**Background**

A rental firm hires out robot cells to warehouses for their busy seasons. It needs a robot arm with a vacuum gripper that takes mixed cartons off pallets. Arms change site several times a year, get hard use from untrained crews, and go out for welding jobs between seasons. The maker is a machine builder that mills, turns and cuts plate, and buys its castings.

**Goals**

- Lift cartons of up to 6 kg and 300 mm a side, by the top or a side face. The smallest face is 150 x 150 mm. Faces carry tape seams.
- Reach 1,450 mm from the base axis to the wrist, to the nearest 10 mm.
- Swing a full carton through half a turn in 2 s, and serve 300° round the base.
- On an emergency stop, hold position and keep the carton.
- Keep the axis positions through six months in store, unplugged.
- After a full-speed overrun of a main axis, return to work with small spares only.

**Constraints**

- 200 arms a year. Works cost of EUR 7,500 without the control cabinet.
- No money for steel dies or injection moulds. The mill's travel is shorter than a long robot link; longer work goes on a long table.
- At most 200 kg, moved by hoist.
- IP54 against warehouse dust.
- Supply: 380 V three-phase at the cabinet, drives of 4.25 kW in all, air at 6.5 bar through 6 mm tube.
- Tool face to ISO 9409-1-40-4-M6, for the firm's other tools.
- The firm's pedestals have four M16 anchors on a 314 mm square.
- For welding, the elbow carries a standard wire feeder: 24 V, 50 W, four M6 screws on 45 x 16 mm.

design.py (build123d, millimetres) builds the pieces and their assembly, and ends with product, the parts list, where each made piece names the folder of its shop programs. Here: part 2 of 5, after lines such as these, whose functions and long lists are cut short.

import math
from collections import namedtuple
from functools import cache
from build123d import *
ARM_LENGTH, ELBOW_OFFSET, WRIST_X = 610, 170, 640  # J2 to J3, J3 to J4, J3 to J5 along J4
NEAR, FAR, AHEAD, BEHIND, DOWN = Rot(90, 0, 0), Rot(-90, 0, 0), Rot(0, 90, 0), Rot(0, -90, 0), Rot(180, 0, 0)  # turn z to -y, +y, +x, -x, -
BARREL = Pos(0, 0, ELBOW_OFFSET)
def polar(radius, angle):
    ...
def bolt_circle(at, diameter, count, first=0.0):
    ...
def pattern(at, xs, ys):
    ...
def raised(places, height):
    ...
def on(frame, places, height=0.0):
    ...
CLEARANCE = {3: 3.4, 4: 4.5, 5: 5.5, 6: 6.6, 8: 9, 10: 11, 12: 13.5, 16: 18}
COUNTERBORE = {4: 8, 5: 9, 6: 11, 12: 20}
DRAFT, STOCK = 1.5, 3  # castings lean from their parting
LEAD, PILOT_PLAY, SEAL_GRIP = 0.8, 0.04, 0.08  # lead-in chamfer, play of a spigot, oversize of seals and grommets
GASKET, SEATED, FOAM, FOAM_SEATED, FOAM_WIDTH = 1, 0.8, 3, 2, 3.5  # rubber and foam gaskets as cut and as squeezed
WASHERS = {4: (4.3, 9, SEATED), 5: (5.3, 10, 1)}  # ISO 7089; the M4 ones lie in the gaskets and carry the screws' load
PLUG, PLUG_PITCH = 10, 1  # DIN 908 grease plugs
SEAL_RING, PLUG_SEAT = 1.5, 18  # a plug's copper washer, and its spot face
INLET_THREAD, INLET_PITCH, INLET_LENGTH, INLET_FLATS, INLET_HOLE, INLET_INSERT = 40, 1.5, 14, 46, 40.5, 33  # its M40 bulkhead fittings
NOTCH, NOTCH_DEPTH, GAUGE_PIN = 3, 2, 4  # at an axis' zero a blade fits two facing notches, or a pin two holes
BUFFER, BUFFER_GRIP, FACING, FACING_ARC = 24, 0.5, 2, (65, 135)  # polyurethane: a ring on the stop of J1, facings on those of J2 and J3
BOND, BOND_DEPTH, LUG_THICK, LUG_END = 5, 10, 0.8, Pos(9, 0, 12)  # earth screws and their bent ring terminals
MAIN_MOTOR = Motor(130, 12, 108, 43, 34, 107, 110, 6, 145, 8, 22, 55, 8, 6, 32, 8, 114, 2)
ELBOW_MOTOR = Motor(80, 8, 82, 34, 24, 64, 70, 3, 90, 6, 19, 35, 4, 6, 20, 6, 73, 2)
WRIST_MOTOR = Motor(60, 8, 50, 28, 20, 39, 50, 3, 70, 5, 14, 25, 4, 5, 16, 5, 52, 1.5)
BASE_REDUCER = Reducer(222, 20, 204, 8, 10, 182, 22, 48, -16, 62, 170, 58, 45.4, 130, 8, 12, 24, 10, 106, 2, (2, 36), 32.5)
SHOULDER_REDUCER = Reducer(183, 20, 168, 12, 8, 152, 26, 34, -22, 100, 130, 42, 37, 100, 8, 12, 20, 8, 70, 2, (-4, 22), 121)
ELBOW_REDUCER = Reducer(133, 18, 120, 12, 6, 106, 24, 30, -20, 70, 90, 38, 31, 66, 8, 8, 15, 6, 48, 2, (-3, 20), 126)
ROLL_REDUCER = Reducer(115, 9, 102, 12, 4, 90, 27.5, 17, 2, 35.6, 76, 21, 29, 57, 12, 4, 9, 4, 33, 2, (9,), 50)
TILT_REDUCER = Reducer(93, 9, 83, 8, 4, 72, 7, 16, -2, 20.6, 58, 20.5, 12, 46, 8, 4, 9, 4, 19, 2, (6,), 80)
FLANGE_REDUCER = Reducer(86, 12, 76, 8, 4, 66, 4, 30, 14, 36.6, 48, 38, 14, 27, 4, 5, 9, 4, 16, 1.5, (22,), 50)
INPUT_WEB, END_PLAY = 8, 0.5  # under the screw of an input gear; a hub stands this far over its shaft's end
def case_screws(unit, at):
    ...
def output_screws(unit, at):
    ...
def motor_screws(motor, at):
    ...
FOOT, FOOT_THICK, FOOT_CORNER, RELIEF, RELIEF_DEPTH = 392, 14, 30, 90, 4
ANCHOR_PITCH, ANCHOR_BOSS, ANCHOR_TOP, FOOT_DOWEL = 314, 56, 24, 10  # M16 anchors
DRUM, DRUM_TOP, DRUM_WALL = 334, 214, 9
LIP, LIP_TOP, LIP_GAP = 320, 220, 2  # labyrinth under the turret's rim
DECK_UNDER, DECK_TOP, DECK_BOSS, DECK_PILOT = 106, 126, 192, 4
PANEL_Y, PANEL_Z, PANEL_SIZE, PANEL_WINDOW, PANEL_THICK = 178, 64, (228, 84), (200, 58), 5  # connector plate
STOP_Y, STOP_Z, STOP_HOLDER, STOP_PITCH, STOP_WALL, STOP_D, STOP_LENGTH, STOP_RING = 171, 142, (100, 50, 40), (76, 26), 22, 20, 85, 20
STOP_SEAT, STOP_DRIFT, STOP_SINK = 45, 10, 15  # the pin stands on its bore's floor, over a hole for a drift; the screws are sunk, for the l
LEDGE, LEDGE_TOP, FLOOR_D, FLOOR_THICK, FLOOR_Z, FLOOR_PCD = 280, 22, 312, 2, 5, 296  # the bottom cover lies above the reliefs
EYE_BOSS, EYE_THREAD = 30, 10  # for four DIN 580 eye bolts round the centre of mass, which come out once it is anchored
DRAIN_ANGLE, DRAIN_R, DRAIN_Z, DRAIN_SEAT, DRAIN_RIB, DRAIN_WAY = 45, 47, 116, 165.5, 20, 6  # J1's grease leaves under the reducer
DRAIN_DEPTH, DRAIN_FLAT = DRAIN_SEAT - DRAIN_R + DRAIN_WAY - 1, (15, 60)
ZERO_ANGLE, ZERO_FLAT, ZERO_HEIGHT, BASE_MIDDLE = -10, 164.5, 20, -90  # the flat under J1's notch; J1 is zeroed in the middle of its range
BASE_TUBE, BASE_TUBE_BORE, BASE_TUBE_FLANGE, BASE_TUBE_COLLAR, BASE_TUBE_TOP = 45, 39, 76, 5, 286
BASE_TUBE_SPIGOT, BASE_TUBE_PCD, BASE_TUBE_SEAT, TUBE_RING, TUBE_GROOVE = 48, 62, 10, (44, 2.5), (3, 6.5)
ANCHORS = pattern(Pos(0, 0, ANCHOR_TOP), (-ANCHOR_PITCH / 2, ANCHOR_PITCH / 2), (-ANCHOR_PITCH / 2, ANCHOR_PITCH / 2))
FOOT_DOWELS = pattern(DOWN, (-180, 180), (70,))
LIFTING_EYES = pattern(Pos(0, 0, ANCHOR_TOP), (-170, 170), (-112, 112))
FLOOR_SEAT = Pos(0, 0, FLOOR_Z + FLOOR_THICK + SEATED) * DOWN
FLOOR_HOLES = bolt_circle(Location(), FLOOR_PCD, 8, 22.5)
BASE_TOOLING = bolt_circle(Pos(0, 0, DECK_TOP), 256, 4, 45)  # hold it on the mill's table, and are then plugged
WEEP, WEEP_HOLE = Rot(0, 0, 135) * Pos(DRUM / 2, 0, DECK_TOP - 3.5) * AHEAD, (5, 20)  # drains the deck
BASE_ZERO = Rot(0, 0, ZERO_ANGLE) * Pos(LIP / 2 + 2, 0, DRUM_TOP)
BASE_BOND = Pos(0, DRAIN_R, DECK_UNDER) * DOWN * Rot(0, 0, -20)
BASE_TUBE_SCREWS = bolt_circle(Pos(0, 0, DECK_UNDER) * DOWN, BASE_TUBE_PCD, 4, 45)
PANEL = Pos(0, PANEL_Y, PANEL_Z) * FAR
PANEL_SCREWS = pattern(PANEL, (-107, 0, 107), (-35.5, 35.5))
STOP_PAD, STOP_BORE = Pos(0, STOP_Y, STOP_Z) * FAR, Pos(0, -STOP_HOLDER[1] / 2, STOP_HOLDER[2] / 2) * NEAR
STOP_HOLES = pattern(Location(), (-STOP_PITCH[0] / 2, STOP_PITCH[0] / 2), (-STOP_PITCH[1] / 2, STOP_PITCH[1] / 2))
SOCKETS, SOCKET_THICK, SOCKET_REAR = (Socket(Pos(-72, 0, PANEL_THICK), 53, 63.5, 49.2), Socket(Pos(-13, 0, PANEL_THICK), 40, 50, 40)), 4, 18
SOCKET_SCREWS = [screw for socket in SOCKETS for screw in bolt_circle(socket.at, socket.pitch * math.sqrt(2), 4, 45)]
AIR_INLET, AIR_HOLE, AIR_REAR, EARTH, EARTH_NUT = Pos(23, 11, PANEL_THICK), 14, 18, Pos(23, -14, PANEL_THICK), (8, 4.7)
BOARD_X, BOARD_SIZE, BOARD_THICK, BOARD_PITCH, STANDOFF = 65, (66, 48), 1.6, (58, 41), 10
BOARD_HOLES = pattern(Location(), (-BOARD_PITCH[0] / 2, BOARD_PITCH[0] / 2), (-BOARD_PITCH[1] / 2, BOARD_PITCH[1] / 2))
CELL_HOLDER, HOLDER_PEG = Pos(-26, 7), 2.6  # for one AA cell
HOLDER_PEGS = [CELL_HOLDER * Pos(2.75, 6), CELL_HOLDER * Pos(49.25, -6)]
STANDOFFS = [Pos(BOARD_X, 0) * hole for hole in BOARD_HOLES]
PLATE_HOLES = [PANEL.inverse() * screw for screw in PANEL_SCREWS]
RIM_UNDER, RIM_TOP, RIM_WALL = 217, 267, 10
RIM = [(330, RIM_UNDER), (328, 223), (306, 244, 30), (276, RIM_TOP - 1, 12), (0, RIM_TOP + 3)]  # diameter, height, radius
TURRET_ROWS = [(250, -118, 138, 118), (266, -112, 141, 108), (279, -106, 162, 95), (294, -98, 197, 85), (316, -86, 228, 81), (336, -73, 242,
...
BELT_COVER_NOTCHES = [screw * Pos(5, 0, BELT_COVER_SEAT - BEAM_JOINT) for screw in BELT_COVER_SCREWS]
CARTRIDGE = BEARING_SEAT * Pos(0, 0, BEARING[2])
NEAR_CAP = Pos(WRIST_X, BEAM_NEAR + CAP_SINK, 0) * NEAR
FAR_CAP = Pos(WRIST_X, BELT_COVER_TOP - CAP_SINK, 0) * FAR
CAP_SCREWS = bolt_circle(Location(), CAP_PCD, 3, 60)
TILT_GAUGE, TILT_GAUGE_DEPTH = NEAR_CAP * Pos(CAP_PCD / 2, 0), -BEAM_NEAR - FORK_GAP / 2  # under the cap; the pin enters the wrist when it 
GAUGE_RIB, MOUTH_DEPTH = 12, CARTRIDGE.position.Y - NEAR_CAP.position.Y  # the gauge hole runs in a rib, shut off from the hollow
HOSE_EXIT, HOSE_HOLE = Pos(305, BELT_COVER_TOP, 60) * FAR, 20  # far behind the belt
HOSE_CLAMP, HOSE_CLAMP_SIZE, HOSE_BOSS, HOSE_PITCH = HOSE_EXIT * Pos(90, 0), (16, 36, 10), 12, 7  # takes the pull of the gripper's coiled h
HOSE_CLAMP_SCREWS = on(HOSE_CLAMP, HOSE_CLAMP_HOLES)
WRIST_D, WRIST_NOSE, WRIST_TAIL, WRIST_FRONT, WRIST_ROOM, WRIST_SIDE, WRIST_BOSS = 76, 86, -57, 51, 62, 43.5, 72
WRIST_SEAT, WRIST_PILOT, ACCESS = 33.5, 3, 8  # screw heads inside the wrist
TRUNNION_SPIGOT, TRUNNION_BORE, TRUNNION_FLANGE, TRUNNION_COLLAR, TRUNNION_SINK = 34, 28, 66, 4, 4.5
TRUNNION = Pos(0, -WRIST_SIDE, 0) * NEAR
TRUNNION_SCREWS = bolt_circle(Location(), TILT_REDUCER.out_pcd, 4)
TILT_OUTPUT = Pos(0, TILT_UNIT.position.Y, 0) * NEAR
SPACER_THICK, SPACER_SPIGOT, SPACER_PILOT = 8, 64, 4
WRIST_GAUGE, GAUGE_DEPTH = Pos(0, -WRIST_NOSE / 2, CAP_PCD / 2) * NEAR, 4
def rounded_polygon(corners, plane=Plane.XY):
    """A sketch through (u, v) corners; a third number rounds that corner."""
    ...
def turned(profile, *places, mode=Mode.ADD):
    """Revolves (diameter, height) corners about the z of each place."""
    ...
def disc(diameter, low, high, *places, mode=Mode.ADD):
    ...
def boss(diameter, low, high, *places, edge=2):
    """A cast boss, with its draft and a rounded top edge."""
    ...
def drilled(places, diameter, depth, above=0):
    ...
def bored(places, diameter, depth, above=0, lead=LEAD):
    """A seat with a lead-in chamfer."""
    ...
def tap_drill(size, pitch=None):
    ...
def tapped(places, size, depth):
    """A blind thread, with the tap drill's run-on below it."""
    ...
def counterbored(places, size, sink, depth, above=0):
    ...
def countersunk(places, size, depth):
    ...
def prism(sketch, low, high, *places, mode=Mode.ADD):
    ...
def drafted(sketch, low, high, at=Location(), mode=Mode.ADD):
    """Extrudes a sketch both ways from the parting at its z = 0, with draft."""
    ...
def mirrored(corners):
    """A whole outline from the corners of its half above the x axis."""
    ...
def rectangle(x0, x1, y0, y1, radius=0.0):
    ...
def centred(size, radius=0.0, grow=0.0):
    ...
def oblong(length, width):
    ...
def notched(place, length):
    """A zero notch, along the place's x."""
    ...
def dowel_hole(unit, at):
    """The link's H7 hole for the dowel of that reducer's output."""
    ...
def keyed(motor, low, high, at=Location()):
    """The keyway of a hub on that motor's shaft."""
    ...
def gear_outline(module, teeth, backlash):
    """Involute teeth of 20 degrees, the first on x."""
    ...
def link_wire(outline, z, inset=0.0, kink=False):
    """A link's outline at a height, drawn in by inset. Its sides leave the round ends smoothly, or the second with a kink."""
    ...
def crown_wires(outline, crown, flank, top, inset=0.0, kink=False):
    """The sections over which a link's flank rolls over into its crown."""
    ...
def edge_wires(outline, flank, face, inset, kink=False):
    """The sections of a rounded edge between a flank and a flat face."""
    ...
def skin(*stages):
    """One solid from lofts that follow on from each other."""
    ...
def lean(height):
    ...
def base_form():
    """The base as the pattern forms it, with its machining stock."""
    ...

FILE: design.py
@cache
def base_room():
    inside = DRUM - 2 * DRUM_WALL
    with BuildPart() as room:
        turned([(0, -STOCK), (FLOOR_D - 4, -STOCK), (FLOOR_D - 4, FLOOR_Z), (LEDGE, FLOOR_Z), (LEDGE, LEDGE_TOP, 2), (inside + 2, LEDGE_TOP, 4),
                (inside, DECK_UNDER + 2, 8), (DECK_BOSS - 14, DECK_UNDER + 2), (DECK_BOSS - 24, DECK_UNDER - 2), (BASE_TUBE - 6, DECK_UNDER - 2), (BASE_TUBE - 6, DECK_TOP + 2),
                (DECK_BOSS - 32, DECK_TOP + 2), (DECK_BOSS - 28, DECK_TOP + DECK_PILOT), (DECK_BOSS, DECK_TOP + DECK_PILOT, 3), (DECK_BOSS + 14, DECK_TOP - 6, 6), (inside, DECK_TOP - 6, 8), (inside - 3, LIP_TOP + STOCK), (0, LIP_TOP + STOCK)])
        rib = rounded_polygon([(92, DECK_UNDER + 5), (92, DECK_UNDER), (inside / 2 + 3, 45), (inside / 2 + 3, DECK_UNDER + 5)])
        prism(rib, -4, 4, *[Rot(0, 0, a) * NEAR for a in (0, 180, 240, 300)], mode=Mode.SUBTRACT)
        disc(DRAIN_RIB, DECK_BOSS / 2 - DRAIN_SEAT - 8, 0, DRAIN, mode=Mode.SUBTRACT)
        prism(centred(PANEL_WINDOW, 6), -80, STOCK + 4, PANEL)
    return room.part


def make_base():
    with BuildPart() as base:
        add(base_form())
        add(base_room(), mode=Mode.SUBTRACT)
        prism(centred((FOOT, FOOT), grow=5), -5, 0, Location(), Pos(0, 0, LIP_TOP + 5), mode=Mode.SUBTRACT)
        turned([(LIP, DRUM_TOP), (DRUM + 4, DRUM_TOP), (DRUM + 4, LIP_TOP), (LIP, LIP_TOP)], mode=Mode.SUBTRACT)
        prism(centred((FOOT + 10, RELIEF)), 0, RELIEF_DEPTH, Location(), Rot(0, 0, 90), mode=Mode.SUBTRACT)
        drilled(ANCHORS, ANCHOR_BOSS + 4, 0, 3)
        drilled(ANCHORS, CLEARANCE[16], ANCHOR_TOP)
        drilled(FOOT_DOWELS, FOOT_DOWEL, FOOT_THICK + 1)
        drilled(LIFTING_EYES, EYE_BOSS + 4, 0, 3)
        drilled(LIFTING_EYES, EYE_THREAD, ANCHOR_TOP)
        drilled([FLOOR_SEAT], FLOOR_D + 2, 0, FLOOR_SEAT.position.Z)
        tapped(on(FLOOR_SEAT, FLOOR_HOLES), 4, 9)
        drilled(BASE_TOOLING, 8, DECK_TOP - DECK_UNDER)
        drilled([WEEP], *WEEP_HOLE)
        prism(rectangle(ZERO_FLAT, DRUM, -30, 30), DRUM_TOP - ZERO_HEIGHT, DRUM_TOP, Rot(0, 0, ZERO_ANGLE), mode=Mode.SUBTRACT)
        notched(BASE_ZERO, 8)
        # the deck carries the J1 reducer's output
        bored([Pos(0, 0, DECK_TOP + DECK_PILOT)], BASE_REDUCER.out, DECK_PILOT)
        drilled([Pos(0, 0, DECK_UNDER)], DECK_BOSS - 32, 3)
        bored([Pos(0, 0, DECK_UNDER) * DOWN], BASE_TUBE_SPIGOT, DECK_TOP - DECK_UNDER + 1)
        drilled(output_screws(BASE_REDUCER, BASE_UNIT), CLEARANCE[12], 0, DECK_TOP - DECK_UNDER)
        tapped(BASE_TUBE_SCREWS, 5, 9)
        dowel_hole(BASE_REDUCER, BASE_UNIT)
        tapped([BASE_BOND], BOND, BOND_DEPTH)
        # way of the spent grease
        prism(centred(DRAIN_FLAT), 0, 3, DRAIN, mode=Mode.SUBTRACT)
        tapped([DRAIN], PLUG, 10)
        drilled([DRAIN], tap_drill(PLUG, PLUG_PITCH), DRAIN_DEPTH)
        drilled([DRAIN_MOUTH], DRAIN_WAY, 0, DECK_TOP - DRAIN_Z)
        # seats of the connector plate and the stop
        prism(centred((PANEL_SIZE[0] + 40, PANEL_SIZE[1] + 4)), 0, 12, PANEL, mode=Mode.SUBTRACT)
        tapped(PANEL_SCREWS, 4, 10)
        prism(centred((STOP_HOLDER[0] + 30, STOP_HOLDER[1] + 12)), 0, 8, STOP_PAD, mode=Mode.SUBTRACT)
        drilled(on(STOP_PAD, STOP_HOLES), 12, STOP_WALL)
    return base.part


# ================================================================ turret
def turret_section(z, rear, front, depth, back):
    """A level slice of the turret's body: full toward the near side, flat behind."""
    middle, half = (rear + front) / 2, (front - rear) / 2
    power = lambda v: math.copysign(abs(v) ** (2 / TURRET_FULL), v)
    bow = [(middle + half * power(math.cos(a)) * (1 - 0.03 * math.sin(a)), -depth * power(math.sin(a)), z) for a in (math.radians(t) for t in (8, 22, 45, 70, 90, 110, 135, 158, 172))]
    knots = [0, 23, 44, 76, 120, 185, 250, 294, 326, 347, 370]  # alike in all sections, for a fair surface
    corners = [(rear, 0, z), (rear + 1.5, back, z), (front - 1.5, back, z), (front, 0, z)]
    return Wire([Edge.make_spline([corners[-1], *bow, corners[0]], [(-0.04, -1, 0), (-0.04, 1, 0)], parameters=knots), *[Edge.make_line(a, b) for a, b in zip(corners, corners[1:])]])


@cache
def turret_form():
    with BuildPart() as body:
        add(Solid.make_loft([turret_section(*row, TURRET_BACK) for row in TURRET_ROWS]))
        near, far = -SHOULDER_FACE, -SHOULDER_MOTOR_Y - STOCK
        turned([(0, far), (SHOULDER_HUB - 2 * lean(far), far), (SHOULDER_HUB, 0), (SHOULDER_HUB - 2 * lean(near), near, 7), (0, near)], SHOULDER_AXIS)
        foot_of_hub = body.edges(Select.NEW).sort_by(SortBy.LENGTH)[-1].center()
        far_half = body.part.split(Plane.XZ, Keep.BOTTOM)
        split(bisect_by=Plane.XZ)
        fillet(body.edges().sort_by_distance(foot_of_hub)[0], SHOULDER_BLEND)
        add(far_half)
    with BuildPart() as form:
        turned([(0, RIM_UNDER), *RIM])
        add(body.part)
        with BuildPart():
            corner, radius, root, half = TAIL_FLARE
            drafted(rectangle(TAIL_X, root + 10, *TAIL_Z, 3), -half, half, NEAR)
            flank = [(TAIL_X - 1, TAIL_WIDTH / 2), (corner, TAIL_WIDTH / 2, radius), (root, half)]
            prism(rounded_polygon(mirrored(flank)), RIM_UNDER, RIM_TOP, mode=Mode.INTERSECT)
        with BuildPart():
            drafted(rounded_polygon([(*c, 3) for c in HOOK]), -HOOK_WIDTHS[-1][0] / 2, HOOK_WIDTHS[-1][0] / 2, NEAR)
            prism(rounded_polygon([(-z, way * width / 2) for way in (1, -1) for width, z in HOOK_WIDTHS[::way]]), 0, DRUM, AHEAD, mode=Mode.INTERSECT)
        drafted(rectangle(SIDE_PAD_X[0] - 2, SIDE_PAD_X[1] + 4, RIM_UNDER + 0.5, SIDE_PAD_TOP + 3, 5), 0, -SIDE_PAD_Y, NEAR)
        drafted(rectangle(2, 40, RIM_UNDER + 0.5, 271, 7), 0, -CLAMP_PAD_Y - 60 + 2, Pos(0, -60, 0) * NEAR)
        # stop block and pad under the shoulder
        stop = SHOULDER_AXIS * Pos(*polar(STOP_BLOCK_R, STOP_BLOCK_ANGLE)) * Rot(0, 0, STOP_BLOCK_ANGLE + 90)
        drafted(centred(STOP_BLOCK, 12, 2.5), 0, -STOP_BLOCK_Y, stop)
        drafted(oblong(28, 13), 0, 12, SHOULDER_AXIS * Pos(2, -103, near - 10))
        # platform of the J1 motor
        x, y = BASE_MOTOR_XY
        drafted(rectangle(x - 72, x + 72, RIM_UNDER + 0.5, MOTOR_DECK + 7, 6), -y - 67, 0, NEAR)
    return form.part


@cache
def turret_under_room():
    """All that lies under the rim: its ring-shaped hollow, the gear chamber and the pinion's pocket."""
    ring, x, y = BASE_REDUCER.flange + 10, *BASE_MOTOR_XY
    low, pocket = BASE_UNIT_Z - STOCK, BASE_UNIT_Z + BASE_REDUCER.back
    with BuildPart() as room:
        turned([(ring, RIM_UNDER - 1), (RIM[0][0] - 2 * RIM_WALL, RIM_UNDER - 1), (RIM[2][0] - 2 * RIM_WALL + 2, RIM[2][1] - 6), (RIM[3][0] - RIM_WALL, RIM_TOP - 13, 8), (GEAR_ROOM + 26, RIM_TOP - 13, 6), (GEAR_ROOM + 26, pocket + 16, 6), (ring, pocket + 12)])
        prism(rectangle(TAIL_X + RIM_WALL, -130, -TAIL_WIDTH / 2 + RIM_WALL, TAIL_WIDTH / 2 - RIM_WALL, 6), RIM_UNDER - 1, TAIL_Z[1] - RIM_WALL - 1)
        disc(BASE_PINION_POCKET + 22, low, MOTOR_DECK, Pos(x, y), mode=Mode.SUBTRACT)
        turned([(0, low), (BASE_REDUCER.body - 6, low), (BASE_REDUCER.body - 6, pocket + 2), (GEAR_ROOM, pocket + 2), (GEAR_ROOM, GEAR_ROOF, 4), (0, GEAR_ROOF)])
        disc(BASE_PINION_POCKET, pocket, MOTOR_DECK + 9, Pos(x, y))
        disc(BASE_TUBE + 5, GEAR_ROOF - 1, MOTOR_DECK + 9)
    return room.part


@cache
def turret_spigot():
    """The ring under the rim that takes the J1 reducer."""
    with BuildPart() as spigot:
        disc(BASE_REDUCER.flange + 10, BASE_UNIT_Z - STOCK, RIM_UNDER + 2)
        disc(BASE_PINION_POCKET + 22, BASE_UNIT_Z + 12, RIM_UNDER + 2, Pos(*BASE_MOTOR_XY))
    return spigot.part


@cache
def turret_back_room():
    """The hollow behind the near wall, open to the far side, with the notch that lets the cables up."""
    rows = [(z, rear + 1.4 * TURRET_WALL, front - 2 * TURRET_WALL, depth - TURRET_WALL - 2) for z, rear, front, depth in TURRET_ROWS[2:-1]]
    with BuildPart() as room:
        add(Solid.make_loft([turret_section(*row, TURRET_BACK + 14) for row in rows]))
        prism(rectangle(-56, 100, -50, TURRET_BACK + 13, 14), MOTOR_DECK + 1, 480)
        prism(centred((400, 300)), MOTOR_DECK - 10, MOTOR_DECK + 7, mode=Mode.SUBTRACT)
        disc(SHOULDER_HUB + 2, -40, 100, SHOULDER_AXIS, mode=Mode.SUBTRACT)
        prism(rectangle(85, 300, -100, 50), MOTOR_DECK, 500, mode=Mode.SUBTRACT)
    return room.part


@cache
def turret_hub_room():
    unit, seat = SHOULDER_REDUCER, -SHOULDER_SEAT
    with BuildPart() as room:
        turned([(0, 1 - SHOULDER_FACE), (unit.flange - 3, 1 - SHOULDER_FACE), (unit.flange - 3, seat + STOCK), (unit.body - 6, seat + STOCK), (unit.body - 6, seat - unit.back),
                (SHOULDER_HUB - 26, seat - unit.back, 6), (SHOULDER_HUB - 26, 9, 6), (MAIN_MOTOR.pilot - 6, 9), (MAIN_MOTOR.pilot - 6, -SHOULDER_MOTOR_Y - STOCK - 1), (0, -SHOULDER_MOTOR_Y - STOCK - 1)], SHOULDER_AXIS)
    return room.part


def deck_outline():
    """The milled floor under the J1 motor, the cable tube's seal and the grease plugs."""
    x, y = BASE_MOTOR_XY
    return rounded_polygon([(-54, -34, 11), (44, -34, 11), (44, y - 66), (x + 78, y - 66, 9), (x + 78, y + 82, 11), (x - 82, y + 82, 11), (x - 82, y - 78, 11), (-54, y - 78)])


def make_turret():
    with BuildPart() as turret:
        add(turret_form())
        add(turret_spigot())
        for room in (turret_under_room(), turret_back_room(), turret_hub_room()):
            add(room, mode=Mode.SUBTRACT)
        # labyrinth, J1 reducer, motor and seal
        turned([(LIP + LIP_GAP - 40, DRUM_TOP), (LIP + LIP_GAP, DRUM_TOP), (LIP + LIP_GAP, LIP_TOP + LIP_GAP), (LIP + LIP_GAP - 40, LIP_TOP + LIP_GAP)], mode=Mode.SUBTRACT)
        drilled([BASE_UNIT], BASE_REDUCER.flange + 14, 0, STOCK + 1)
        bored([BASE_UNIT], BASE_REDUCER.body, BASE_REDUCER.back + 2)
        tapped(case_screws(BASE_REDUCER, BASE_UNIT), 10, 18)
        prism(deck_outline(), MOTOR_DECK, MOTOR_DECK + 9, mode=Mode.SUBTRACT)
        bored([BASE_MOTOR * DOWN], MAIN_MOTOR.pilot, MAIN_MOTOR.spigot + 1)
        tapped(motor_screws(MAIN_MOTOR, BASE_MOTOR), 8, 15)
        bored([Pos(0, 0, MOTOR_DECK)], *BASE_SEAL[1:])
        drilled(BASE_PLUGS, PLUG, MOTOR_DECK - GEAR_ROOF + 1)
        drilled(TURRET_TOOLING, 8, 20, 3)
        notched(TURRET_ZERO, 12)
        tapped(RIM_THREADS, 5, 6)
        # J2 reducer and motor
        drilled([SHOULDER_UNIT], SHOULDER_REDUCER.flange + 3, 0, SHOULDER_SEAT - SHOULDER_FACE + 4)
        bored([SHOULDER_UNIT], SHOULDER_REDUCER.body, SHOULDER_REDUCER.back + 1)
        tapped(case_screws(SHOULDER_REDUCER, SHOULDER_UNIT), 8, 17)
        drilled([SHOULDER_MOTOR * DOWN], SHOULDER_HUB + 4, 0, STOCK + 1)
        bored([SHOULDER_MOTOR * DOWN], MAIN_MOTOR.pilot, SHOULDER_MOTOR_Y + 10)
        tapped(motor_screws(MAIN_MOTOR, SHOULDER_MOTOR), 8, 15)
        drilled(SHOULDER_PLUGS, PLUG, SHOULDER_MOTOR_Y + 10)
        notched(SHOULDER_ZERO, 40)
        prism(rectangle(0, 5, -30, 30), -40, 0, GATE_FLAT, mode=Mode.SUBTRACT)
        # way of the harness, and pad of its clamp bracket
        drilled([RIM_EYE], RIM_HOLE + 4, 0, 3)
        bored([RIM_EYE], RIM_HOLE, 18)
        drilled([TURRET_BRACKET * CLAMP_AXIS], CONDUIT_HOLE, 42, 3)
        prism(centred((70, 70)), 0, 3, Pos(21, CLAMP_PAD_Y, 243) * NEAR, mode=Mode.SUBTRACT)
        tapped([TURRET_BRACKET * hole for hole in BRACKET_HOLES], 4, 9)
    return turret.part


# ================================================================ lower arm
def teardrop(hub, grow=0.0):
    big, small = hub.radius + grow, hub.tip_radius + grow
    angle = math.degrees(math.acos((big - small) / hub.tip))
    (x0, y0), (x1, y1) = polar(big, angle), polar(small, angle)
    with BuildSketch() as sketch:
        with BuildLine():
            ThreePointArc((x0, y0), (-big, 0), (x0, -y0))
            Line((x0, -y0), (hub.tip + x1, -y1))
            ThreePointArc((hub.tip + x1, -y1), (hub.tip + small, 0), (hub.tip + x1, y1))
            Line((hub.tip + x1, y1), (x0, y0))
        make_face()
    return sketch.sketch


def hub_throat(hub):
    """The opening from the well to the pocket's tip."""
    width = 2 * hub.tip_radius - 4
    return oblong(hub.tip + width, width).moved(Pos(hub.tip / 2, 0))


@cache
def lower_arm_form():
    under = edge_wires(ARM_OUTLINE, ARM_UNDER + 8, ARM_UNDER, lean(ARM_PARTING - ARM_UNDER - 8))
    widest = link_wire(ARM_OUTLINE, ARM_PARTING)
    crown = crown_wires(ARM_OUTLINE, ARM_CROWN, ARM_FLANK, ARM_TOP, lean(ARM_FLANK - ARM_PARTING))
    with BuildPart() as step:  # behind the crease the crown lies a little lower
        with BuildSketch(Plane.XY.offset(ARM_TOP)) as behind:
            with BuildLine():
                Spline(*ARM_CREASE)
                Polyline(ARM_CREASE[-1], (-70, 140), (720, 140), (720, ARM_CREASE[0][1]), ARM_CREASE[0])
            make_face()
        slope = Vector(0, 1, -1)
        add(Solid.extrude(behind.sketch.face().moved(Pos(-2 * slope)), (ARM_TOP - ARM_FLANK + 1) * slope))
        lower = crown_wires(ARM_OUTLINE, ARM_CROWN, ARM_FLANK - ARM_STEP, ARM_TOP - ARM_STEP)
        add(skin([link_wire(ARM_OUTLINE, ARM_FLANK - ARM_STEP, -5), *lower[1:]]), mode=Mode.SUBTRACT)
    with BuildPart() as form:
        add(skin(under[::-1], [under[0], widest], [widest, crown[0]], crown))
        add(step.part, mode=Mode.SUBTRACT)
        for hub in (SHOULDER_END, ELBOW_END):
            boss(hub.pad, -ARM_UNDER - 2, STOCK, hub.at * DOWN)
        boss(STOP_BOSS, -ARM_UNDER - 4, 2, *ARM_STOPS, edge=1)
        for pad in ARM_PADS:
            drafted(oblong(*PAD_SIZE), 0, 11, pad * Pos(0, 0, -11))
    return form.part


@cache
def lower_arm_room():
    under = edge_wires(ARM_OUTLINE, ARM_UNDER + ARM_WALL + 5, ARM_UNDER + ARM_WALL, ARM_WALL + 0.5)
    crown = crown_wires(ARM_OUTLINE, ARM_CROWN, ARM_FLANK - 3, ARM_TOP - ARM_STEP - ARM_WALL + 1, ARM_WALL + 0.5)
    with BuildPart() as room:
        add(skin(under[::-1], [under[0], crown[0]], crown))
        for hub in (SHOULDER_END, ELBOW_END):
            turned([(0, 0), (hub.pad + 8, 0), (hub.well + 8, ARM_FLANGE + 2), (0, ARM_FLANGE + 2)], hub.at, mode=Mode.SUBTRACT)
            prism(teardrop(hub, 4), -7, 8, hub_cover_place(hub), mode=Mode.SUBTRACT)
            disc(hub.well, COVER_SEAT - 8, ARM_TOP + 1, hub.at)
            prism(hub_throat(hub), -8, ARM_TOP + 1 - COVER_SEAT, hub_cover_place(hub))
        disc(STOP_BOSS, -STOP_BOSS_DEPTH, 0, *ARM_STOPS, mode=Mode.SUBTRACT)
        disc(WINDOW - 4, -ARM_WALL - 1, 1, *ARM_WINDOWS)
    return room.part


def make_lower_arm():
    with BuildPart() as arm:
        add(lower_arm_form())
        add(lower_arm_room(), mode=Mode.SUBTRACT)
        prism(rectangle(-120, 720, -120, 140), -STOCK - 1, 0, mode=Mode.SUBTRACT)
        for hub in (SHOULDER_END, ELBOW_END):
            bored([hub.at * DOWN], hub.unit.out, ARM_PILOT)
            drilled([hub.at * Pos(0, 0, ARM_FLANGE)], hub.well - 2, 0, 3)
            drilled(hub_screws(hub), CLEARANCE[hub.unit.out_screw], ARM_FLANGE)
            dowel_hole(hub.unit, hub_output(hub))
            prism(teardrop(hub), 0, ARM_TOP, hub_cover_place(hub), mode=Mode.SUBTRACT)
            drilled([hub_cover_place(hub) * screw for screw in raised(hub_cover_screws(hub), -HUB_COVER_THICK)], 4, 8)
        drilled(PAD_HOLES, 5, 18)
        drilled(ARM_TOOLING, 8, ARM_WALL + 1)
        drilled(ARM_WINDOWS[:1], WINDOW, ARM_WALL + 1)
        drilled(ARM_WINDOWS[1:], INLET_HOLE, ARM_WALL + 1)
        drilled(ARM_PLUGS, PLUG, ARM_FLANGE)
        drilled(ARM_STOPS, STOP_SCREW, STOP_BOSS_DEPTH + 1)
        tapped([ARM_BOND], BOND, BOND_DEPTH)
        for place in ARM_ZEROS:
            notched(place, 10)
    return arm.part


# ================================================================ elbow housing
def collar_outline(grow=0.0):
    (w, h), (upper, lower) = (v / 2 + grow for v in COLLAR_SIZE), (r + grow for r in COLLAR_CORNERS)
    return rounded_polygon([(-w, -h, lower), (w, -h, lower), (w, h, upper), (-w, h, upper)])


def rear_outline(grow=0.0):
    """The barrel's section with the motor's bulge: x up, y to the far side."""
    with BuildSketch() as sketch:
        Circle(BARREL_D / 2 + grow)
        add(rectangle(-BULGE_HEIGHT / 2 - grow, BULGE_HEIGHT / 2 + grow, 0, BULGE_Y + grow, 12 + grow))
    return sketch.sketch


def neck_body(wall):
    near, far = -NECK_Y[0] - wall, wall - NECK_Y[1]
    front, back = edge_wires(NECK_OUTLINE, near - 12 + wall, near, wall + lean(near - 12)), edge_wires(NECK_OUTLINE, far + 8 - wall / 2, far, wall + 0.1)
    widest = link_wire(NECK_OUTLINE, 0, wall)
    return skin(back[::-1], [back[0], widest], [widest, front[0]], front).moved(NEAR)

@cache
def elbow_form():
    rear, front = BARREL_REAR - STOCK - 3, BARREL_FRONT + STOCK + 1
    with BuildPart() as form:
        add(neck_body(0))
        near, far = -ELBOW_FACE, -ELBOW_MOTOR_Y - STOCK
        turned([(0, far), (ELBOW_HUB - 2 * lean(far), far), (ELBOW_HUB, 0), (ELBOW_HUB - 1.5 * lean(near), near), (0, near)], NEAR)
        fillet(form.edges(Select.NEW), NECK_BLENDS[0])
        for angle, width in HUB_RIBS:
            drafted(centred((14, width), 2), 0, 40, NEAR * Rot(0, 0, angle) * Pos(ELBOW_HUB / 2 - 2, 0))
        for radius, angle in STOP_PINS:
            boss(STOP_PIN, 0, -STOP_PIN_Y, NEAR * Pos(*polar(radius, angle)))
            drafted(rectangle(ELBOW_HUB / 2 - 6, radius, -STOP_WEB / 2 - lean(near) + 0.6, STOP_WEB / 2 + lean(near) - 0.6), 0, STOP_STEPS[0][1], NEAR * Rot(0, 0, angle))
        for out, height in STOP_STEPS:
            drafted(rounded_polygon([(0, 0), *[polar(radius + out, angle) for radius, angle in STOP_PINS]]), 0, height, NEAR)
        boss(INLET_SEAT, -4, 2, NECK_INLET, edge=1)
        drafted(oblong(PAD_SIZE[0] + 4, PAD_SIZE[1] - 2), 0, 8, NECK_PAD * Pos(0, 0, -6))
        with BuildPart() as barrel:
            turned([(0, rear), (BARREL_D, rear), (BARREL_D, BARREL_KNEE), (BARREL_D - 8, BARREL_KNEE + 9, 20), (BARREL_NOSE, BARREL_FRONT), (BARREL_NOSE, front), (0, front)], BARREL * AHEAD)
            drafted(rectangle(rear - 20, BULGE_X + 2, -BULGE_HEIGHT / 2 - 2, BULGE_HEIGHT / 2 + 2, 14), -BULGE_Y, 0, BARREL * NEAR)
            prism(rounded_polygon([(rear, 0), (rear + lean(120), -120), (front - lean(120), -120), (front, 0), (front - lean(120), 120), (rear + lean(120), 120)]), 0, 300, mode=Mode.INTERSECT)
        fillet([edge for edge in form.edges(Select.NEW) if edge.center().Z < ELBOW_OFFSET], NECK_BLENDS[1])
        with BuildPart() as ramp:
            drafted(rounded_polygon([(*corner, 2) for corner in NECK_RAMP]), 0, 20, Pos(0, NECK_Y[0] + 10, 0) * NEAR)
            split(bisect_by=Plane((0, NECK_Y[0], NECK_RAMP[0][1]), z_dir=(0, 1, 0.3)))
        for dimple in DIMPLES:
            turned([(0, -1.5), (4, -1.5), (7, 5), (0, 5)], dimple * Pos(0, 0, math.sqrt(BARREL_D ** 2 / 4 - (dimple.position.Z - ELBOW_OFFSET) ** 2)), mode=Mode.SUBTRACT)
        drafted(collar_outline(2), 0, 2 - COLLAR_Y, BARREL * Pos(COLLAR_X, 0, 0) * NEAR)
        for x in POST_XS:
            drafted(rectangle(x - POST_WIDTH / 2 - 1, x + POST_WIDTH / 2 + 1, 30, POST_TOP + 4, 2), -POST_Y[1], -POST_Y[0], BARREL * NEAR)
    return form.part


@cache
def elbow_room():
    rear, wall, chamber = BARREL_REAR - STOCK - 4, ELBOW_WALL, BULKHEAD + BULKHEAD_THICK
    with BuildPart() as neck:
        add(neck_body(wall))
        disc(ELBOW_HUB + 2, -30, 100, NEAR, mode=Mode.SUBTRACT)
        disc(50, -NECK_Y[0] - wall - 4, 100, *[NEAR * Pos(*polar(*pin)) for pin in STOP_PINS], mode=Mode.SUBTRACT)
        turned([(0, BULKHEAD - 2), (BARREL_D, BULKHEAD - 2), (BARREL_NOSE + 4, BARREL_FRONT), (0, BARREL_FRONT)], BARREL * AHEAD, mode=Mode.SUBTRACT)
        prism(rectangle(80, 240, -62, 62), -NECK_Y[0] - wall - 6, 80, BARREL * NEAR, mode=Mode.SUBTRACT)
    with BuildPart() as room:
        prism(rear_outline(-wall), BARREL_REAR - BULKHEAD + 2, BARREL_REAR - rear, REAR_COVER)
        disc(12, -16, 10, *[REAR_COVER * screw for screw in REAR_COVER_SCREWS], mode=Mode.SUBTRACT)
        prism(centred((POST_XS[1] - POST_XS[0] + POST_WIDTH, 90)), BARREL_D / 2 - 12, BARREL_D / 2, BARREL * Pos(sum(POST_XS) / 2, 45, 0), mode=Mode.SUBTRACT)
        add(neck.part)
        disc(ROLL_SEAL[1] + 10, ROLL_SEAL_X - 2, BULKHEAD, BARREL * AHEAD, mode=Mode.SUBTRACT)
        disc(WINDOW - 4, -wall - 3, 3, NECK_INLET)
        # gear chamber, and the bore of the J4 reducer
        turned([(0, ROLL_SEAL_X - 3), (ROLL_TUBE + 5, ROLL_SEAL_X - 3), (ROLL_TUBE + 5, chamber), (ROLL_REDUCER.body + 14, chamber, 4), (ROLL_REDUCER.body + 14, BARREL_FRONT - 20, 4),
                (ROLL_REDUCER.body - 6, BARREL_FRONT - 20), (ROLL_REDUCER.body - 6, BARREL_FRONT + STOCK + 2), (0, BARREL_FRONT + STOCK + 2)], BARREL * AHEAD)
        prism(rectangle(-BULGE_HEIGHT / 2 + wall + 1, BULGE_HEIGHT / 2 - wall - 1, 20, BULGE_Y - wall, 10), chamber, BULGE_X - wall, BARREL * AHEAD)
        disc(WRIST_MOTOR.pilot - 6, -3, BULKHEAD_THICK + 1, ROLL_MOTOR)
        disc(BULKHEAD_BOSS[0], -BULKHEAD_BOSS[1], 0, *motor_screws(WRIST_MOTOR, ROLL_MOTOR), mode=Mode.SUBTRACT)
        disc(PLUG_SEAT + 2, -ROLL_PLUG_BOSS, 0, *ROLL_PLUGS, mode=Mode.SUBTRACT)
        # window to the harness, and the shallow well in front of it
        with BuildPart(mode=Mode.PRIVATE) as window:
            prism(collar_outline(-wall), -34, 3, SIDE_COVER)
            disc(13, -40, 4, *[SIDE_COVER * screw for screw in SIDE_COVER_SCREWS], mode=Mode.SUBTRACT)
            turned([(0, BULKHEAD - 4), (BARREL_NOSE - 2, BULKHEAD - 4), (BARREL_NOSE - 2, BARREL_FRONT), (0, BARREL_FRONT)], BARREL * AHEAD, mode=Mode.SUBTRACT)
        add(window.part)
    return room.part


@cache
def elbow_hub_room():
    unit, seat = ELBOW_REDUCER, -ELBOW_SEAT
    with BuildPart() as room:
        turned([(0, 1 - ELBOW_FACE), (unit.flange - 4, 1 - ELBOW_FACE), (unit.flange - 4, seat + STOCK), (unit.body - 6, seat + STOCK), (unit.body - 6, seat - unit.back),
                (ELBOW_HUB - 16, seat - unit.back, 5), (ELBOW_HUB - 16, 6, 5), (ELBOW_MOTOR.pilot - 6, 6), (ELBOW_MOTOR.pilot - 6, -ELBOW_MOTOR_Y - STOCK - 1), (0, -ELBOW_MOTOR_Y - STOCK - 1)], NEAR)
    return room.part


def bulkhead_seat():
    """The milled seat of the J4 motor."""
    return rectangle(-33, 33, ROLL_MOTOR_Y - 33, ROLL_MOTOR_Y + 33, 9).moved(BARREL * Pos(BULKHEAD, 0, 0) * BEHIND)


def make_elbow_housing():
    with BuildPart() as elbow:
        add(elbow_form())
        add(elbow_room(), mode=Mode.SUBTRACT)
        add(elbow_hub_room(), mode=Mode.SUBTRACT)
        # J3 reducer and motor
        drilled([ELBOW_UNIT], ELBOW_REDUCER.flange + 2, 0, ELBOW_SEAT - ELBOW_FACE + 1)
        bored([ELBOW_UNIT], ELBOW_REDUCER.body, ELBOW_REDUCER.back + 1)
        tapped(case_screws(ELBOW_REDUCER, ELBOW_UNIT), 6, 14)
        drilled([ELBOW_MOTOR_AT * DOWN], ELBOW_HUB + 4, 0, STOCK + 1)
        bored([ELBOW_MOTOR_AT * DOWN], ELBOW_MOTOR.pilot, ELBOW_MOTOR_Y + 7)
        tapped(motor_screws(ELBOW_MOTOR, ELBOW_MOTOR_AT), 6, 14)
        drilled(ELBOW_PLUGS, PLUG, ELBOW_MOTOR_Y + 7)
        drilled([NECK_WINDOW], NECK_HOLE, ELBOW_WALL + 2)
        drilled([NECK_INLET], INLET_SEAT + 4, 0, 3)
        drilled([NECK_INLET], INLET_HOLE, ELBOW_WALL + 3)
        notched(ELBOW_ZERO, 10)
        # J4 reducer from the front; motor and seal from the rear
        drilled([ROLL_UNIT], BARREL_NOSE + 6, 0, STOCK + 2)
        bored([ROLL_UNIT], ROLL_REDUCER.body, 21)
        tapped(case_screws(ROLL_REDUCER, ROLL_UNIT), 4, 13)
        drilled([GEAR_RELIEF], GEAR_RELIEF_D, 0, 3)
        notched(ROLL_ZERO, 5)
        drilled(ROLL_PLUGS, PLUG_SEAT, 0, 2)
        drilled(ROLL_PLUGS, PLUG, ROLL_PLUG_BOSS + 1)
        prism(rectangle(-75, 75, -75, BULGE_Y + 5), 0, STOCK + 5, REAR_COVER, mode=Mode.SUBTRACT)
        tapped([REAR_COVER * screw for screw in REAR_COVER_SCREWS], 4, 10)
        extrude(bulkhead_seat(), 2.5, dir=(-1, 0, 0), mode=Mode.SUBTRACT)
        bored([ROLL_MOTOR * DOWN], WRIST_MOTOR.pilot, BULKHEAD_THICK + 1)
        tapped(motor_screws(WRIST_MOTOR, ROLL_MOTOR), 5, BULKHEAD_THREAD)
        seal = BARREL * Pos(ROLL_SEAL_X, 0, 0) * BEHIND
        drilled([seal], ROLL_SEAL[1] + 12, 0, 3)
        bored([seal], *ROLL_SEAL[1:])
        # side cover, clamp pad and feeder posts
        prism(centred(COLLAR_SIZE, 0, 6), 0, 3, SIDE_COVER, mode=Mode.SUBTRACT)
        tapped([SIDE_COVER * screw for screw in SIDE_COVER_SCREWS], 4, 8)
        prism(oblong(PAD_SIZE[0] + 14, 20), 0, 3, NECK_PAD, mode=Mode.SUBTRACT)
        drilled(NECK_PAD_HOLES, 5, ELBOW_WALL + 7)
        prism(rectangle(POST_XS[0] - 15, POST_XS[1] + 15, POST_Y[0] - 5, POST_Y[1] + 5), POST_TOP, POST_TOP + 5, BARREL, mode=Mode.SUBTRACT)
        tapped(FEEDER_SCREWS, 6, 12)
        drilled([FEEDER_LEAD], 8, 26)
    return elbow.part


# ================================================================ forearm and its belt cover
def beam_wire(y, inset=0.0):
    return link_wire(BEAM_OUTLINE, -y, inset, kink=True)


def beam_body(wall, far):
    crown = crown_wires(BEAM_OUTLINE, BEAM_CROWN, -BEAM_FLANK - wall / 2, -BEAM_NEAR - wall, wall + lean(BEAM_FLANK), kink=True)
    widest = beam_wire(0, wall)
    return skin([beam_wire(far, wall + lean(far)), widest], [widest, crown[0]], crown).moved(NEAR)


def channel_block(grow=0.0, top=CHANNEL_TOP, corner=14):
    """The open channel under the forearm: x down, y across, z along J4."""
    half = CHANNEL_WIDTH / 2 + grow
    return rounded_polygon([(90, -half), (90, half), (-top - grow, half, corner + grow), (-top - grow, -half, corner + grow)])


@cache
def forearm_form():
    rear = SKIRT_X - STOCK - 1
    with BuildPart() as root:
        disc(BARREL_NOSE, rear, GUSSET[-1][0] + 6, AHEAD)
        prism(rounded_polygon([(rear, 0), (rear + lean(70), -70), (400, -70), (400, 70), (rear + lean(70), 70)]), -70, 70, mode=Mode.INTERSECT)
        scoop = []
        for y in (-70, 0, 70):
            curve = [(x - lean(y), y, z + lean(y)) for x, z in GUSSET]
            corners = [curve[-1], (400, y, curve[-1][2]), (400, y, -80), (curve[0][0], y, -80), curve[0]]
            scoop.append(Wire([Edge.make_spline(curve), *[Edge.make_line(a, b) for a, b in zip(corners, corners[1:])]]))
        add(Solid.make_loft(scoop, ruled=True), mode=Mode.SUBTRACT)
    with BuildPart() as form:
        add(beam_body(0, BEAM_JOINT + STOCK))
        add(root.part)
    return form.part


@cache
def forearm_room():
    gap = FORK_GAP / 2
    with BuildPart() as room:
        add(beam_body(BEAM_WALL, BEAM_JOINT + STOCK + 1))
        turned([(0, -gap - CHEEK_WALL - 2), (BEARING[1] + 30, -gap - CHEEK_WALL - 2), (BEARING[1] + 40, -gap - CHEEK_WALL + 1), (2 * (FORK_RADIUS + BEAM_WALL), -gap - CHEEK_WALL + 1, 3), (2 * (FORK_RADIUS + BEAM_WALL), gap + BEAM_WALL, 3),
                (BEARING[1] + 28, gap + BEAM_WALL), (BEARING[1] + 14, BEARING[2] - BEARING_Y), (0, BEARING[2] - BEARING_Y)], TILT_AXIS, mode=Mode.SUBTRACT)
        prism(channel_block(BEAM_WALL), SKIRT_X, CHANNEL_END + BEAM_WALL, AHEAD, mode=Mode.SUBTRACT)
        prism(channel_block(BEAM_WALL, TROUGH_TOP, 3), CHANNEL_END, TROUGH_END, AHEAD, mode=Mode.SUBTRACT)
        disc(BARREL_NOSE + 1, SKIRT_X, ROOT_FACE + ROOT_WALL - 3, AHEAD, mode=Mode.SUBTRACT)
        disc(CAP + 8, -8, 4, NEAR_CAP, mode=Mode.SUBTRACT)
        disc(13, -16, 6, *BELT_COVER_SCREWS, mode=Mode.SUBTRACT)
        prism(centred((13, 110)), -14, 6, *pattern(TILT_MOTOR, (-MOTOR_PLATE_SCREWS[0] / 2, MOTOR_PLATE_SCREWS[0] / 2), (0,)), mode=Mode.SUBTRACT)
        prism(rectangle(BEARING_CORED / 2, CAP, -GAUGE_RIB / 2, GAUGE_RIB / 2), 2 - TILT_GAUGE_DEPTH, 0, NEAR_CAP, mode=Mode.SUBTRACT)
        disc(10, -8, 0, *on(COUPLER, COUPLER_HOLES), mode=Mode.SUBTRACT)
        disc(CAP_MOUTH - 5, -MOUTH_DEPTH, CAP_SINK + 1, NEAR_CAP)
        disc(BEARING_CORED, -gap - 12, gap + 14, TILT_AXIS)
    return room.part


@cache
def forearm_openings():
    """The fork, the channel and the mouth of the root."""
    seat = ROOT_FACE + ROOT_WALL + 2
    with BuildPart() as openings:
        turned([(0, -FORK_GAP / 2), (2 * FORK_RADIUS - 2, -FORK_GAP / 2, 5), (2 * FORK_RADIUS + 1, 0), (2 * FORK_RADIUS - 2, FORK_GAP / 2, 5), (0, FORK_GAP / 2)], TILT_AXIS)
        prism(channel_block(), seat, CHANNEL_END, AHEAD)
        prism(channel_block(0, TROUGH_TOP, 3), CHANNEL_END, TROUGH_END, AHEAD)
        turned([(0, SKIRT_X - STOCK - 2), (ROLL_REDUCER.flange - 4, SKIRT_X - STOCK - 2), (ROLL_REDUCER.flange - 4, SKIRT_X + SKIRT_DEPTH - STOCK), (ROOT_BORE - 6, SKIRT_X + SKIRT_DEPTH - STOCK), (ROOT_BORE - 6, seat + 1), (0, seat + 1)], AHEAD)
    return openings.part


def make_forearm():
    mouth = Pos(SKIRT_X, 0, 0) * BEHIND
    with BuildPart() as forearm:
        add(forearm_form())
        add(forearm_room(), mode=Mode.SUBTRACT)
        add(forearm_openings(), mode=Mode.SUBTRACT)
        # root: the skirt covers the J4 reducer, and the pilot sits on its output
        drilled([mouth], BARREL_NOSE + 6, 0, STOCK + 2)
        drilled([mouth], ROLL_REDUCER.flange + 2, SKIRT_DEPTH)
        drilled([mouth], ROLL_REDUCER.body + 3, ROOT_FACE - 3 - SKIRT_X)
        bored([Pos(ROOT_FACE - 3, 0, 0) * BEHIND], ROLL_REDUCER.out, 3)
        drilled([mouth], ROOT_BORE, 35)
        disc(ROLL_TUBE_FLANGE + 1, ROOT_FACE + ROOT_WALL, ROOT_FACE + ROOT_WALL + 5, AHEAD, mode=Mode.SUBTRACT)
        drilled(output_screws(ROLL_REDUCER, ROOT), CLEARANCE[4], 0, ROOT_WALL)
        dowel_hole(ROLL_REDUCER, ROOT)
        notched(SKIRT_ZERO, 9)
        drilled(FORK_DRIVERS + CHANNEL_DRIVERS, DRIVER_HOLE, BEAM_WALL + 3, 3)
        drilled([CHANNEL_EYE], CHANNEL_HOLE, BEAM_WALL + 1)
        # far side: joint face, J5 reducer and motor plate
        prism(rectangle(235, 715, -70, 110), -BEAM_JOINT - STOCK - 2, -BEAM_JOINT, NEAR, mode=Mode.SUBTRACT)
        tapped(BELT_COVER_SCREWS, 4, 10)
        tapped([TILT_MOTOR * screw for screw in PLATE_SCREWS], 5, 10)
        tapped(on(COUPLER, COUPLER_HOLES), 4, COUPLER_THREAD)
        seat = TILT_UNIT * Pos(0, 0, TILT_REDUCER.thick) * DOWN
        drilled([seat], TILT_REDUCER.flange + 3, 0, 12)
        bored([seat], TILT_REDUCER.body, CHEEK_WALL + 1)
        drilled(case_screws(TILT_REDUCER, seat), 4, CHEEK_WALL + 1)
        # near side: bearing seat and cap
        drilled([NEAR_CAP], CAP + 1, 0, CAP_SINK + 1)
        bored([NEAR_CAP], CAP_MOUTH, MOUTH_DEPTH)
        drilled([NEAR_CAP * screw for screw in CAP_SCREWS], 3, 9)
        prism(oblong(*CARTRIDGE_EAR[:2]), -EAR_DEPTH, 0, *on(NEAR_CAP, CARTRIDGE_EARS), mode=Mode.SUBTRACT)
        drilled([TILT_GAUGE], GAUGE_PIN, TILT_GAUGE_DEPTH)
        bored([CARTRIDGE], BEARING[1], BEARING[2] + 3)
    return forearm.part


def belt_cover_body(wall, low):
    crown = crown_wires(BEAM_OUTLINE, BEAM_CROWN, wall / 2 - BELT_COVER_FLANK, wall - BELT_COVER_TOP, wall + lean(BELT_COVER_FLANK), kink=True)
    return skin([beam_wire(low, wall + lean(low)), crown[0]], crown).moved(NEAR)


@cache
def belt_cover_room():
    with BuildPart() as room:
        add(belt_cover_body(BELT_COVER_WALL, BEAM_JOINT + SEATED - STOCK - 1))
        disc(13, -5, 40, *BELT_COVER_SCREWS, mode=Mode.SUBTRACT)
        disc(CAP + 8, -5, 4, FAR_CAP, mode=Mode.SUBTRACT)
        disc(13, -HOSE_BOSS, 0, *HOSE_CLAMP_SCREWS, mode=Mode.SUBTRACT)
        disc(CAP_MOUTH - 5, -7, CAP_SINK + 1, FAR_CAP)
    return room.part


def make_belt_cover():
    joint = BEAM_JOINT + SEATED
    with BuildPart() as cover:
        add(belt_cover_body(0, joint - STOCK))
        add(belt_cover_room(), mode=Mode.SUBTRACT)
        prism(rectangle(235, 715, -70, 110), -joint, STOCK + 1 - joint, NEAR, mode=Mode.SUBTRACT)
        drilled(BELT_COVER_SCREWS, CLEARANCE[4], 0, BELT_COVER_TOP - BEAM_JOINT)
        prism(oblong(COUNTERBORE[4] + 10, COUNTERBORE[4]), 0, BELT_COVER_TOP - BELT_COVER_SEAT, *BELT_COVER_NOTCHES, mode=Mode.SUBTRACT)
        drilled([FAR_CAP], CAP + 1, 0, CAP_SINK + 1)
        bored([FAR_CAP], CAP_MOUTH, 7)
        drilled([FAR_CAP * screw for screw in CAP_SCREWS], 3, 6)
        drilled([HOSE_EXIT], HOSE_HOLE, 10)
        drilled([HOSE_EXIT * Pos(0, 0, -BELT_COVER_WALL) * DOWN], HOSE_HOLE + 6, 0, 3)
        drilled(HOSE_CLAMP_SCREWS, 4, HOSE_BOSS + 1)
    return cover.part


# ================================================================ wrist body
@cache
def wrist_form():
    front = WRIST_FRONT + STOCK + 1
    with BuildPart() as form:
        turned([(0, WRIST_TAIL - 1), (54, WRIST_TAIL + 1, 12), (WRIST_D, WRIST_TAIL + 14, 12), (WRIST_D, 22, 8), (WRIST_NOSE, 32, 4), (WRIST_NOSE, front - 2), (0, front)])
        boss(WRIST_BOSS, 0, WRIST_SIDE + STOCK, NEAR, FAR)
    return form.part


@cache
def wrist_room():
    with BuildPart() as room:
        turned([(0, WRIST_TAIL + 6), (WRIST_ROOM - 2, WRIST_TAIL + 6, 12), (WRIST_ROOM - 2, WRIST_FRONT + STOCK + 2), (0, WRIST_FRONT + STOCK + 2)])
        disc(TRUNNION_SPIGOT - 6, 0, WRIST_SIDE + STOCK + 1, NEAR)
    return room.part


def make_wrist_body():
    with BuildPart() as wrist:
        add(wrist_form())
        add(wrist_room(), mode=Mode.SUBTRACT)
        # nose: the J6 drive goes in here
        nose = Pos(0, 0, WRIST_FRONT)
        drilled([nose], WRIST_NOSE + 4, 0, STOCK + 2)
        bored([nose], SPACER_SPIGOT, SPACER_PILOT + 1)
        tapped(case_screws(FLANGE_REDUCER, nose), 4, 11)
        # far side on the J5 output, near side for the trunnion, with a driver's hole over each output screw
        far = Pos(0, WRIST_SIDE, 0) * FAR
        drilled([far, TRUNNION], WRIST_BOSS + 6, 0, STOCK + 1)
        bored([far], TILT_REDUCER.out, WRIST_PILOT)
        drilled(output_screws(TILT_REDUCER, TILT_OUTPUT), CLEARANCE[4], 0, 12)
        disc(ACCESS, WRIST_SIDE - WRIST_PILOT - WRIST_SEAT, 90, *output_screws(TILT_REDUCER, TILT_OUTPUT), mode=Mode.SUBTRACT)
        bored([TRUNNION], TRUNNION_SPIGOT, 20)
        tapped([TRUNNION * screw for screw in TRUNNION_SCREWS], 4, 9)
        dowel_hole(TILT_REDUCER, TILT_OUTPUT)
        drilled([WRIST_GAUGE], GAUGE_PIN, GAUGE_DEPTH)
    return wrist.part


# ================================================================ pieces in the base
def make_connector_plate():
    with BuildPart() as plate:
        prism(centred(PANEL_SIZE, 6), 0, PANEL_THICK)
        drilled(raised(PLATE_HOLES, PANEL_THICK), CLEARANCE[4], PANEL_THICK)
        for socket in SOCKETS:
            drilled([socket.at], socket.hole, PANEL_THICK)
        drilled(SOCKET_SCREWS, 4, PANEL_THICK)
        drilled([AIR_INLET], AIR_HOLE + 0.5, PANEL_THICK)
        drilled([EARTH], 5, PANEL_THICK)
        drilled(raised(STANDOFFS, PANEL_THICK), CLEARANCE[3], PANEL_THICK)
    return plate.part


def make_stop_holder():
    with BuildPart() as holder:
        prism(centred(STOP_HOLDER), 0, STOP_HOLDER[2])
        drilled([STOP_BORE], STOP_D, STOP_SEAT)
        drilled([STOP_BORE], STOP_DRIFT, STOP_HOLDER[1])
        counterbored(raised(STOP_HOLES, STOP_HOLDER[2]), 12, STOP_SINK, STOP_HOLDER[2])
    return holder.part


def make_plate_gasket():
    with BuildPart() as gasket:
        prism(centred(PANEL_SIZE, 6), 0, GASKET)
        prism(centred(PANEL_WINDOW, 6), 0, GASKET, mode=Mode.SUBTRACT)
        drilled(raised(PLATE_HOLES, GASKET), WASHERS[4][1], GASKET)
    return gasket.part


def make_bottom_cover():
    with BuildPart() as cover:
        disc(FLOOR_D, 0, FLOOR_THICK)
        drilled(raised(FLOOR_HOLES, FLOOR_THICK), CLEARANCE[4], FLOOR_THICK)
    return cover.part


def make_bottom_gasket():
    with BuildPart() as gasket:
        turned([(LEDGE, 0), (FLOOR_D, 0), (FLOOR_D, GASKET), (LEDGE, GASKET)])
        drilled(raised(FLOOR_HOLES, GASKET), WASHERS[4][1], GASKET)
    return gasket.part


def make_battery_board():
    with BuildPart() as board:
        prism(centred(BOARD_SIZE), 0, BOARD_THICK)
        drilled(raised(BOARD_HOLES, BOARD_THICK), 3.2, BOARD_THICK)
        drilled(raised(HOLDER_PEGS, BOARD_THICK), HOLDER_PEG, BOARD_THICK)
    return board.part


def guide_tube(size, bore, flange, collar, spigot, seat, length):
    """A cable tube's section, from the inner face of its flange; a lip seal slides on over its nose."""
    return [(bore + 2, -collar), (flange, -collar), (flange, 0), (spigot, 0), (spigot, seat - 0.5), (spigot - 1, seat), (size, seat), (size, length - 2), (size - 1.5, length), (bore + 1, length), (bore, length - 0.5), (bore, 1 - collar)]


BASE_TUBE_SECTION = guide_tube(BASE_TUBE, BASE_TUBE_BORE, BASE_TUBE_FLANGE, BASE_TUBE_COLLAR, BASE_TUBE_SPIGOT - PILOT_PLAY, BASE_TUBE_SEAT, BASE_TUBE_TOP - DECK_UNDER)
ROLL_TUBE_SECTION = guide_tube(ROLL_TUBE, ROLL_TUBE_BORE, ROLL_TUBE_FLANGE, ROLL_TUBE_COLLAR, ROOT_BORE - PILOT_PLAY, ROOT_WALL - 0.1, ROOT_FACE + ROOT_WALL - ROLL_TUBE_REAR)  # its spigot presses the output's O-ring
BASE_TUBE_HOLES = bolt_circle(Location(), BASE_TUBE_PCD, 4, 45)
ROLL_TUBE_HOLES = output_screws(ROLL_REDUCER, Pos(0, 0, -ROLL_REDUCER.face))


def make_base_tube():
    with BuildPart() as tube:
        turned(BASE_TUBE_SECTION)
        turned([(TUBE_RING[0], TUBE_GROOVE[0]), (BASE_TUBE_SPIGOT, TUBE_GROOVE[0]), (BASE_TUBE_SPIGOT, TUBE_GROOVE[1]), (TUBE_RING[0], TUBE_GROOVE[1])], mode=Mode.SUBTRACT)
        drilled(BASE_TUBE_HOLES, CLEARANCE[5], BASE_TUBE_COLLAR)
    return tube.part


def make_roll_tube():
    with BuildPart() as tube:
        turned(ROLL_TUBE_SECTION)
        drilled([Pos(0, 0, -ROLL_TUBE_COLLAR) * DOWN], CHANNEL_HOLE, DUCT_SEAT)
        drilled(ROLL_TUBE_HOLES, CLEARANCE[4], ROLL_TUBE_COLLAR)
    return tube.part


def bridge_screws():
    """The two screws of the J1 motor that stand nearest the axis."""
    return sorted(raised(motor_screws(MAIN_MOTOR, BASE_MOTOR), MAIN_MOTOR.plate), key=lambda at: at.position.Y)[:2]

def make_cable_bridge():
    with BuildPart() as bridge:
        prism(rounded_polygon(BRIDGE_OUTLINE), 0, BRIDGE_THICK)
        prism(motor_section(MAIN_MOTOR._replace(frame=MAIN_MOTOR.frame + 1, pcd=MAIN_MOTOR.pcd + 1)), 0, BRIDGE_THICK, Pos(*BASE_MOTOR_XY), mode=Mode.SUBTRACT)
        drilled([DOWN], BRIDGE_HOLE, BRIDGE_THICK)
        drilled([BRIDGE.inverse() * screw for screw in bridge_screws()], CLEARANCE[8], 0, BRIDGE_THICK)
    return bridge.part


# ================================================================ spur gears of J1 and J4
def pinion(motor, module, teeth, backlash, width, hub):
    """Its hub stands on the collar of the motor's shaft."""
    length = motor.reach + END_PLAY - motor.collar
    with BuildPart() as wheel:
        prism(gear_outline(module, teeth, backlash), length - width, length)
        disc(hub, 0, length - width)
        bored([DOWN], motor.shaft, length, lead=0.5)
        keyed(motor, 0, length)
    return wheel.part


def make_base_pinion():
    return pinion(MAIN_MOTOR, BASE_MODULE, BASE_TEETH[0], BASE_BACKLASH, BASE_PINION_WIDTH, BASE_PINION_HUB)


def make_roll_pinion():
    return pinion(WRIST_MOTOR, ROLL_MODULE, ROLL_TEETH[0], ROLL_BACKLASH, ROLL_PINION_WIDTH, ROLL_PINION_HUB)


def make_base_gear():
    with BuildPart() as gear:
        prism(gear_outline(BASE_MODULE, BASE_TEETH[1], BASE_BACKLASH), 0, BASE_GEAR_WIDTH)
        bored([DOWN], BASE_GEAR_BORE, BASE_GEAR_WIDTH)
        drilled([Pos(0, 0, BASE_GEAR_WIDTH)], BASE_GEAR_RECESS, BASE_GEAR_SINK)
        drilled(raised(BASE_GEAR_SCREWS, BASE_GEAR_WIDTH), CLEARANCE[6], BASE_GEAR_WIDTH)
    return gear.part


def make_roll_gear():
    top = ROLL_GEAR_WIDTH + ROLL_GEAR_PILOT
    with BuildPart() as gear:
        prism(gear_outline(ROLL_MODULE, ROLL_TEETH[1], ROLL_BACKLASH), 0, ROLL_GEAR_WIDTH)
        disc(ROLL_GEAR_HUB, ROLL_GEAR_WIDTH, top)
        bored([Pos(0, 0, top)], ROLL_INPUT, ROLL_GEAR_PILOT, lead=0.5)
        drilled([DOWN], ROLL_GEAR_BORE, top)
        drilled(ROLL_GEAR_SCREWS, CLEARANCE[3], ROLL_GEAR_WIDTH)
    return gear.part


# ================================================================ stops of J2 and J3
def stop_eyes(stop):
    """The y of each looks away from the plate."""
    first, second = (Rot(0, 0, way * stop.angle) * Pos(stop.radius, 0, STOP_PLATE / 2) for way in (1, -1))
    return [first, second * DOWN]


def make_stop_plate(stop):
    half = STOP_PLATE / 2
    with BuildPart() as plate:
        prism(rounded_polygon(mirrored(stop.outline)), 0, STOP_PLATE)
        disc(2 * stop.radius - STOP_EYE + 1, 0, STOP_PLATE, mode=Mode.SUBTRACT)
        disc(STOP_EYE, -half, half, *stop_eyes(stop))
        fillet(plate.edges(Select.NEW).filter_by(Axis.Z), 1.5)
        drilled(stop_eyes(stop), STOP_EYE - 2 * stop.wall, half, half)
        countersunk(raised(stop.screws, STOP_PLATE), STOP_SCREW, STOP_PLATE)
    return plate.part


@cache
def stop_facing():
    first, last = FACING_ARC
    with BuildPart() as facing:
        add(rounded_polygon([(STOP_EYE / 2 + out, way * STOP_PLATE / 2) for out, way in ((0, -1), (FACING, -1), (FACING, 1), (0, 1))], Plane.XZ.rotated((0, 0, first))))
        revolve(axis=Axis.Z, revolution_arc=last - first)
    return facing.part


# ================================================================ covers and hose clamps
def hub_cover(hub, notch, *places):
    with BuildPart() as cover:
        prism(teardrop(hub, -0.5), 0, HUB_COVER_THICK)
        prism(rectangle(hub.cut, 150, -60, 60), 0, HUB_COVER_THICK, mode=Mode.SUBTRACT)
        countersunk(hub_cover_screws(hub), 4, HUB_COVER_THICK)
        drilled([hub_bracket(hub) * hole for hole in BRACKET_HOLES], 4, HUB_COVER_THICK)
        prism(notch, 0, HUB_COVER_THICK, *places, mode=Mode.SUBTRACT)
    return cover.part


def make_shoulder_cover():
    """It slides off the harness by its notch"""
    return hub_cover(SHOULDER_END, oblong(2 * CONDUIT_HOLE, CONDUIT_HOLE), CLAMP_AXIS * Pos(SHOULDER_END.bracket + CONDUIT_HOLE / 2, 0))


def make_elbow_cover():
    x, y = COVER_NOTCH_AT
    return hub_cover(ELBOW_END, Circle(COVER_NOTCH / 2), *pattern(Location(), (x,), (-y, y)))
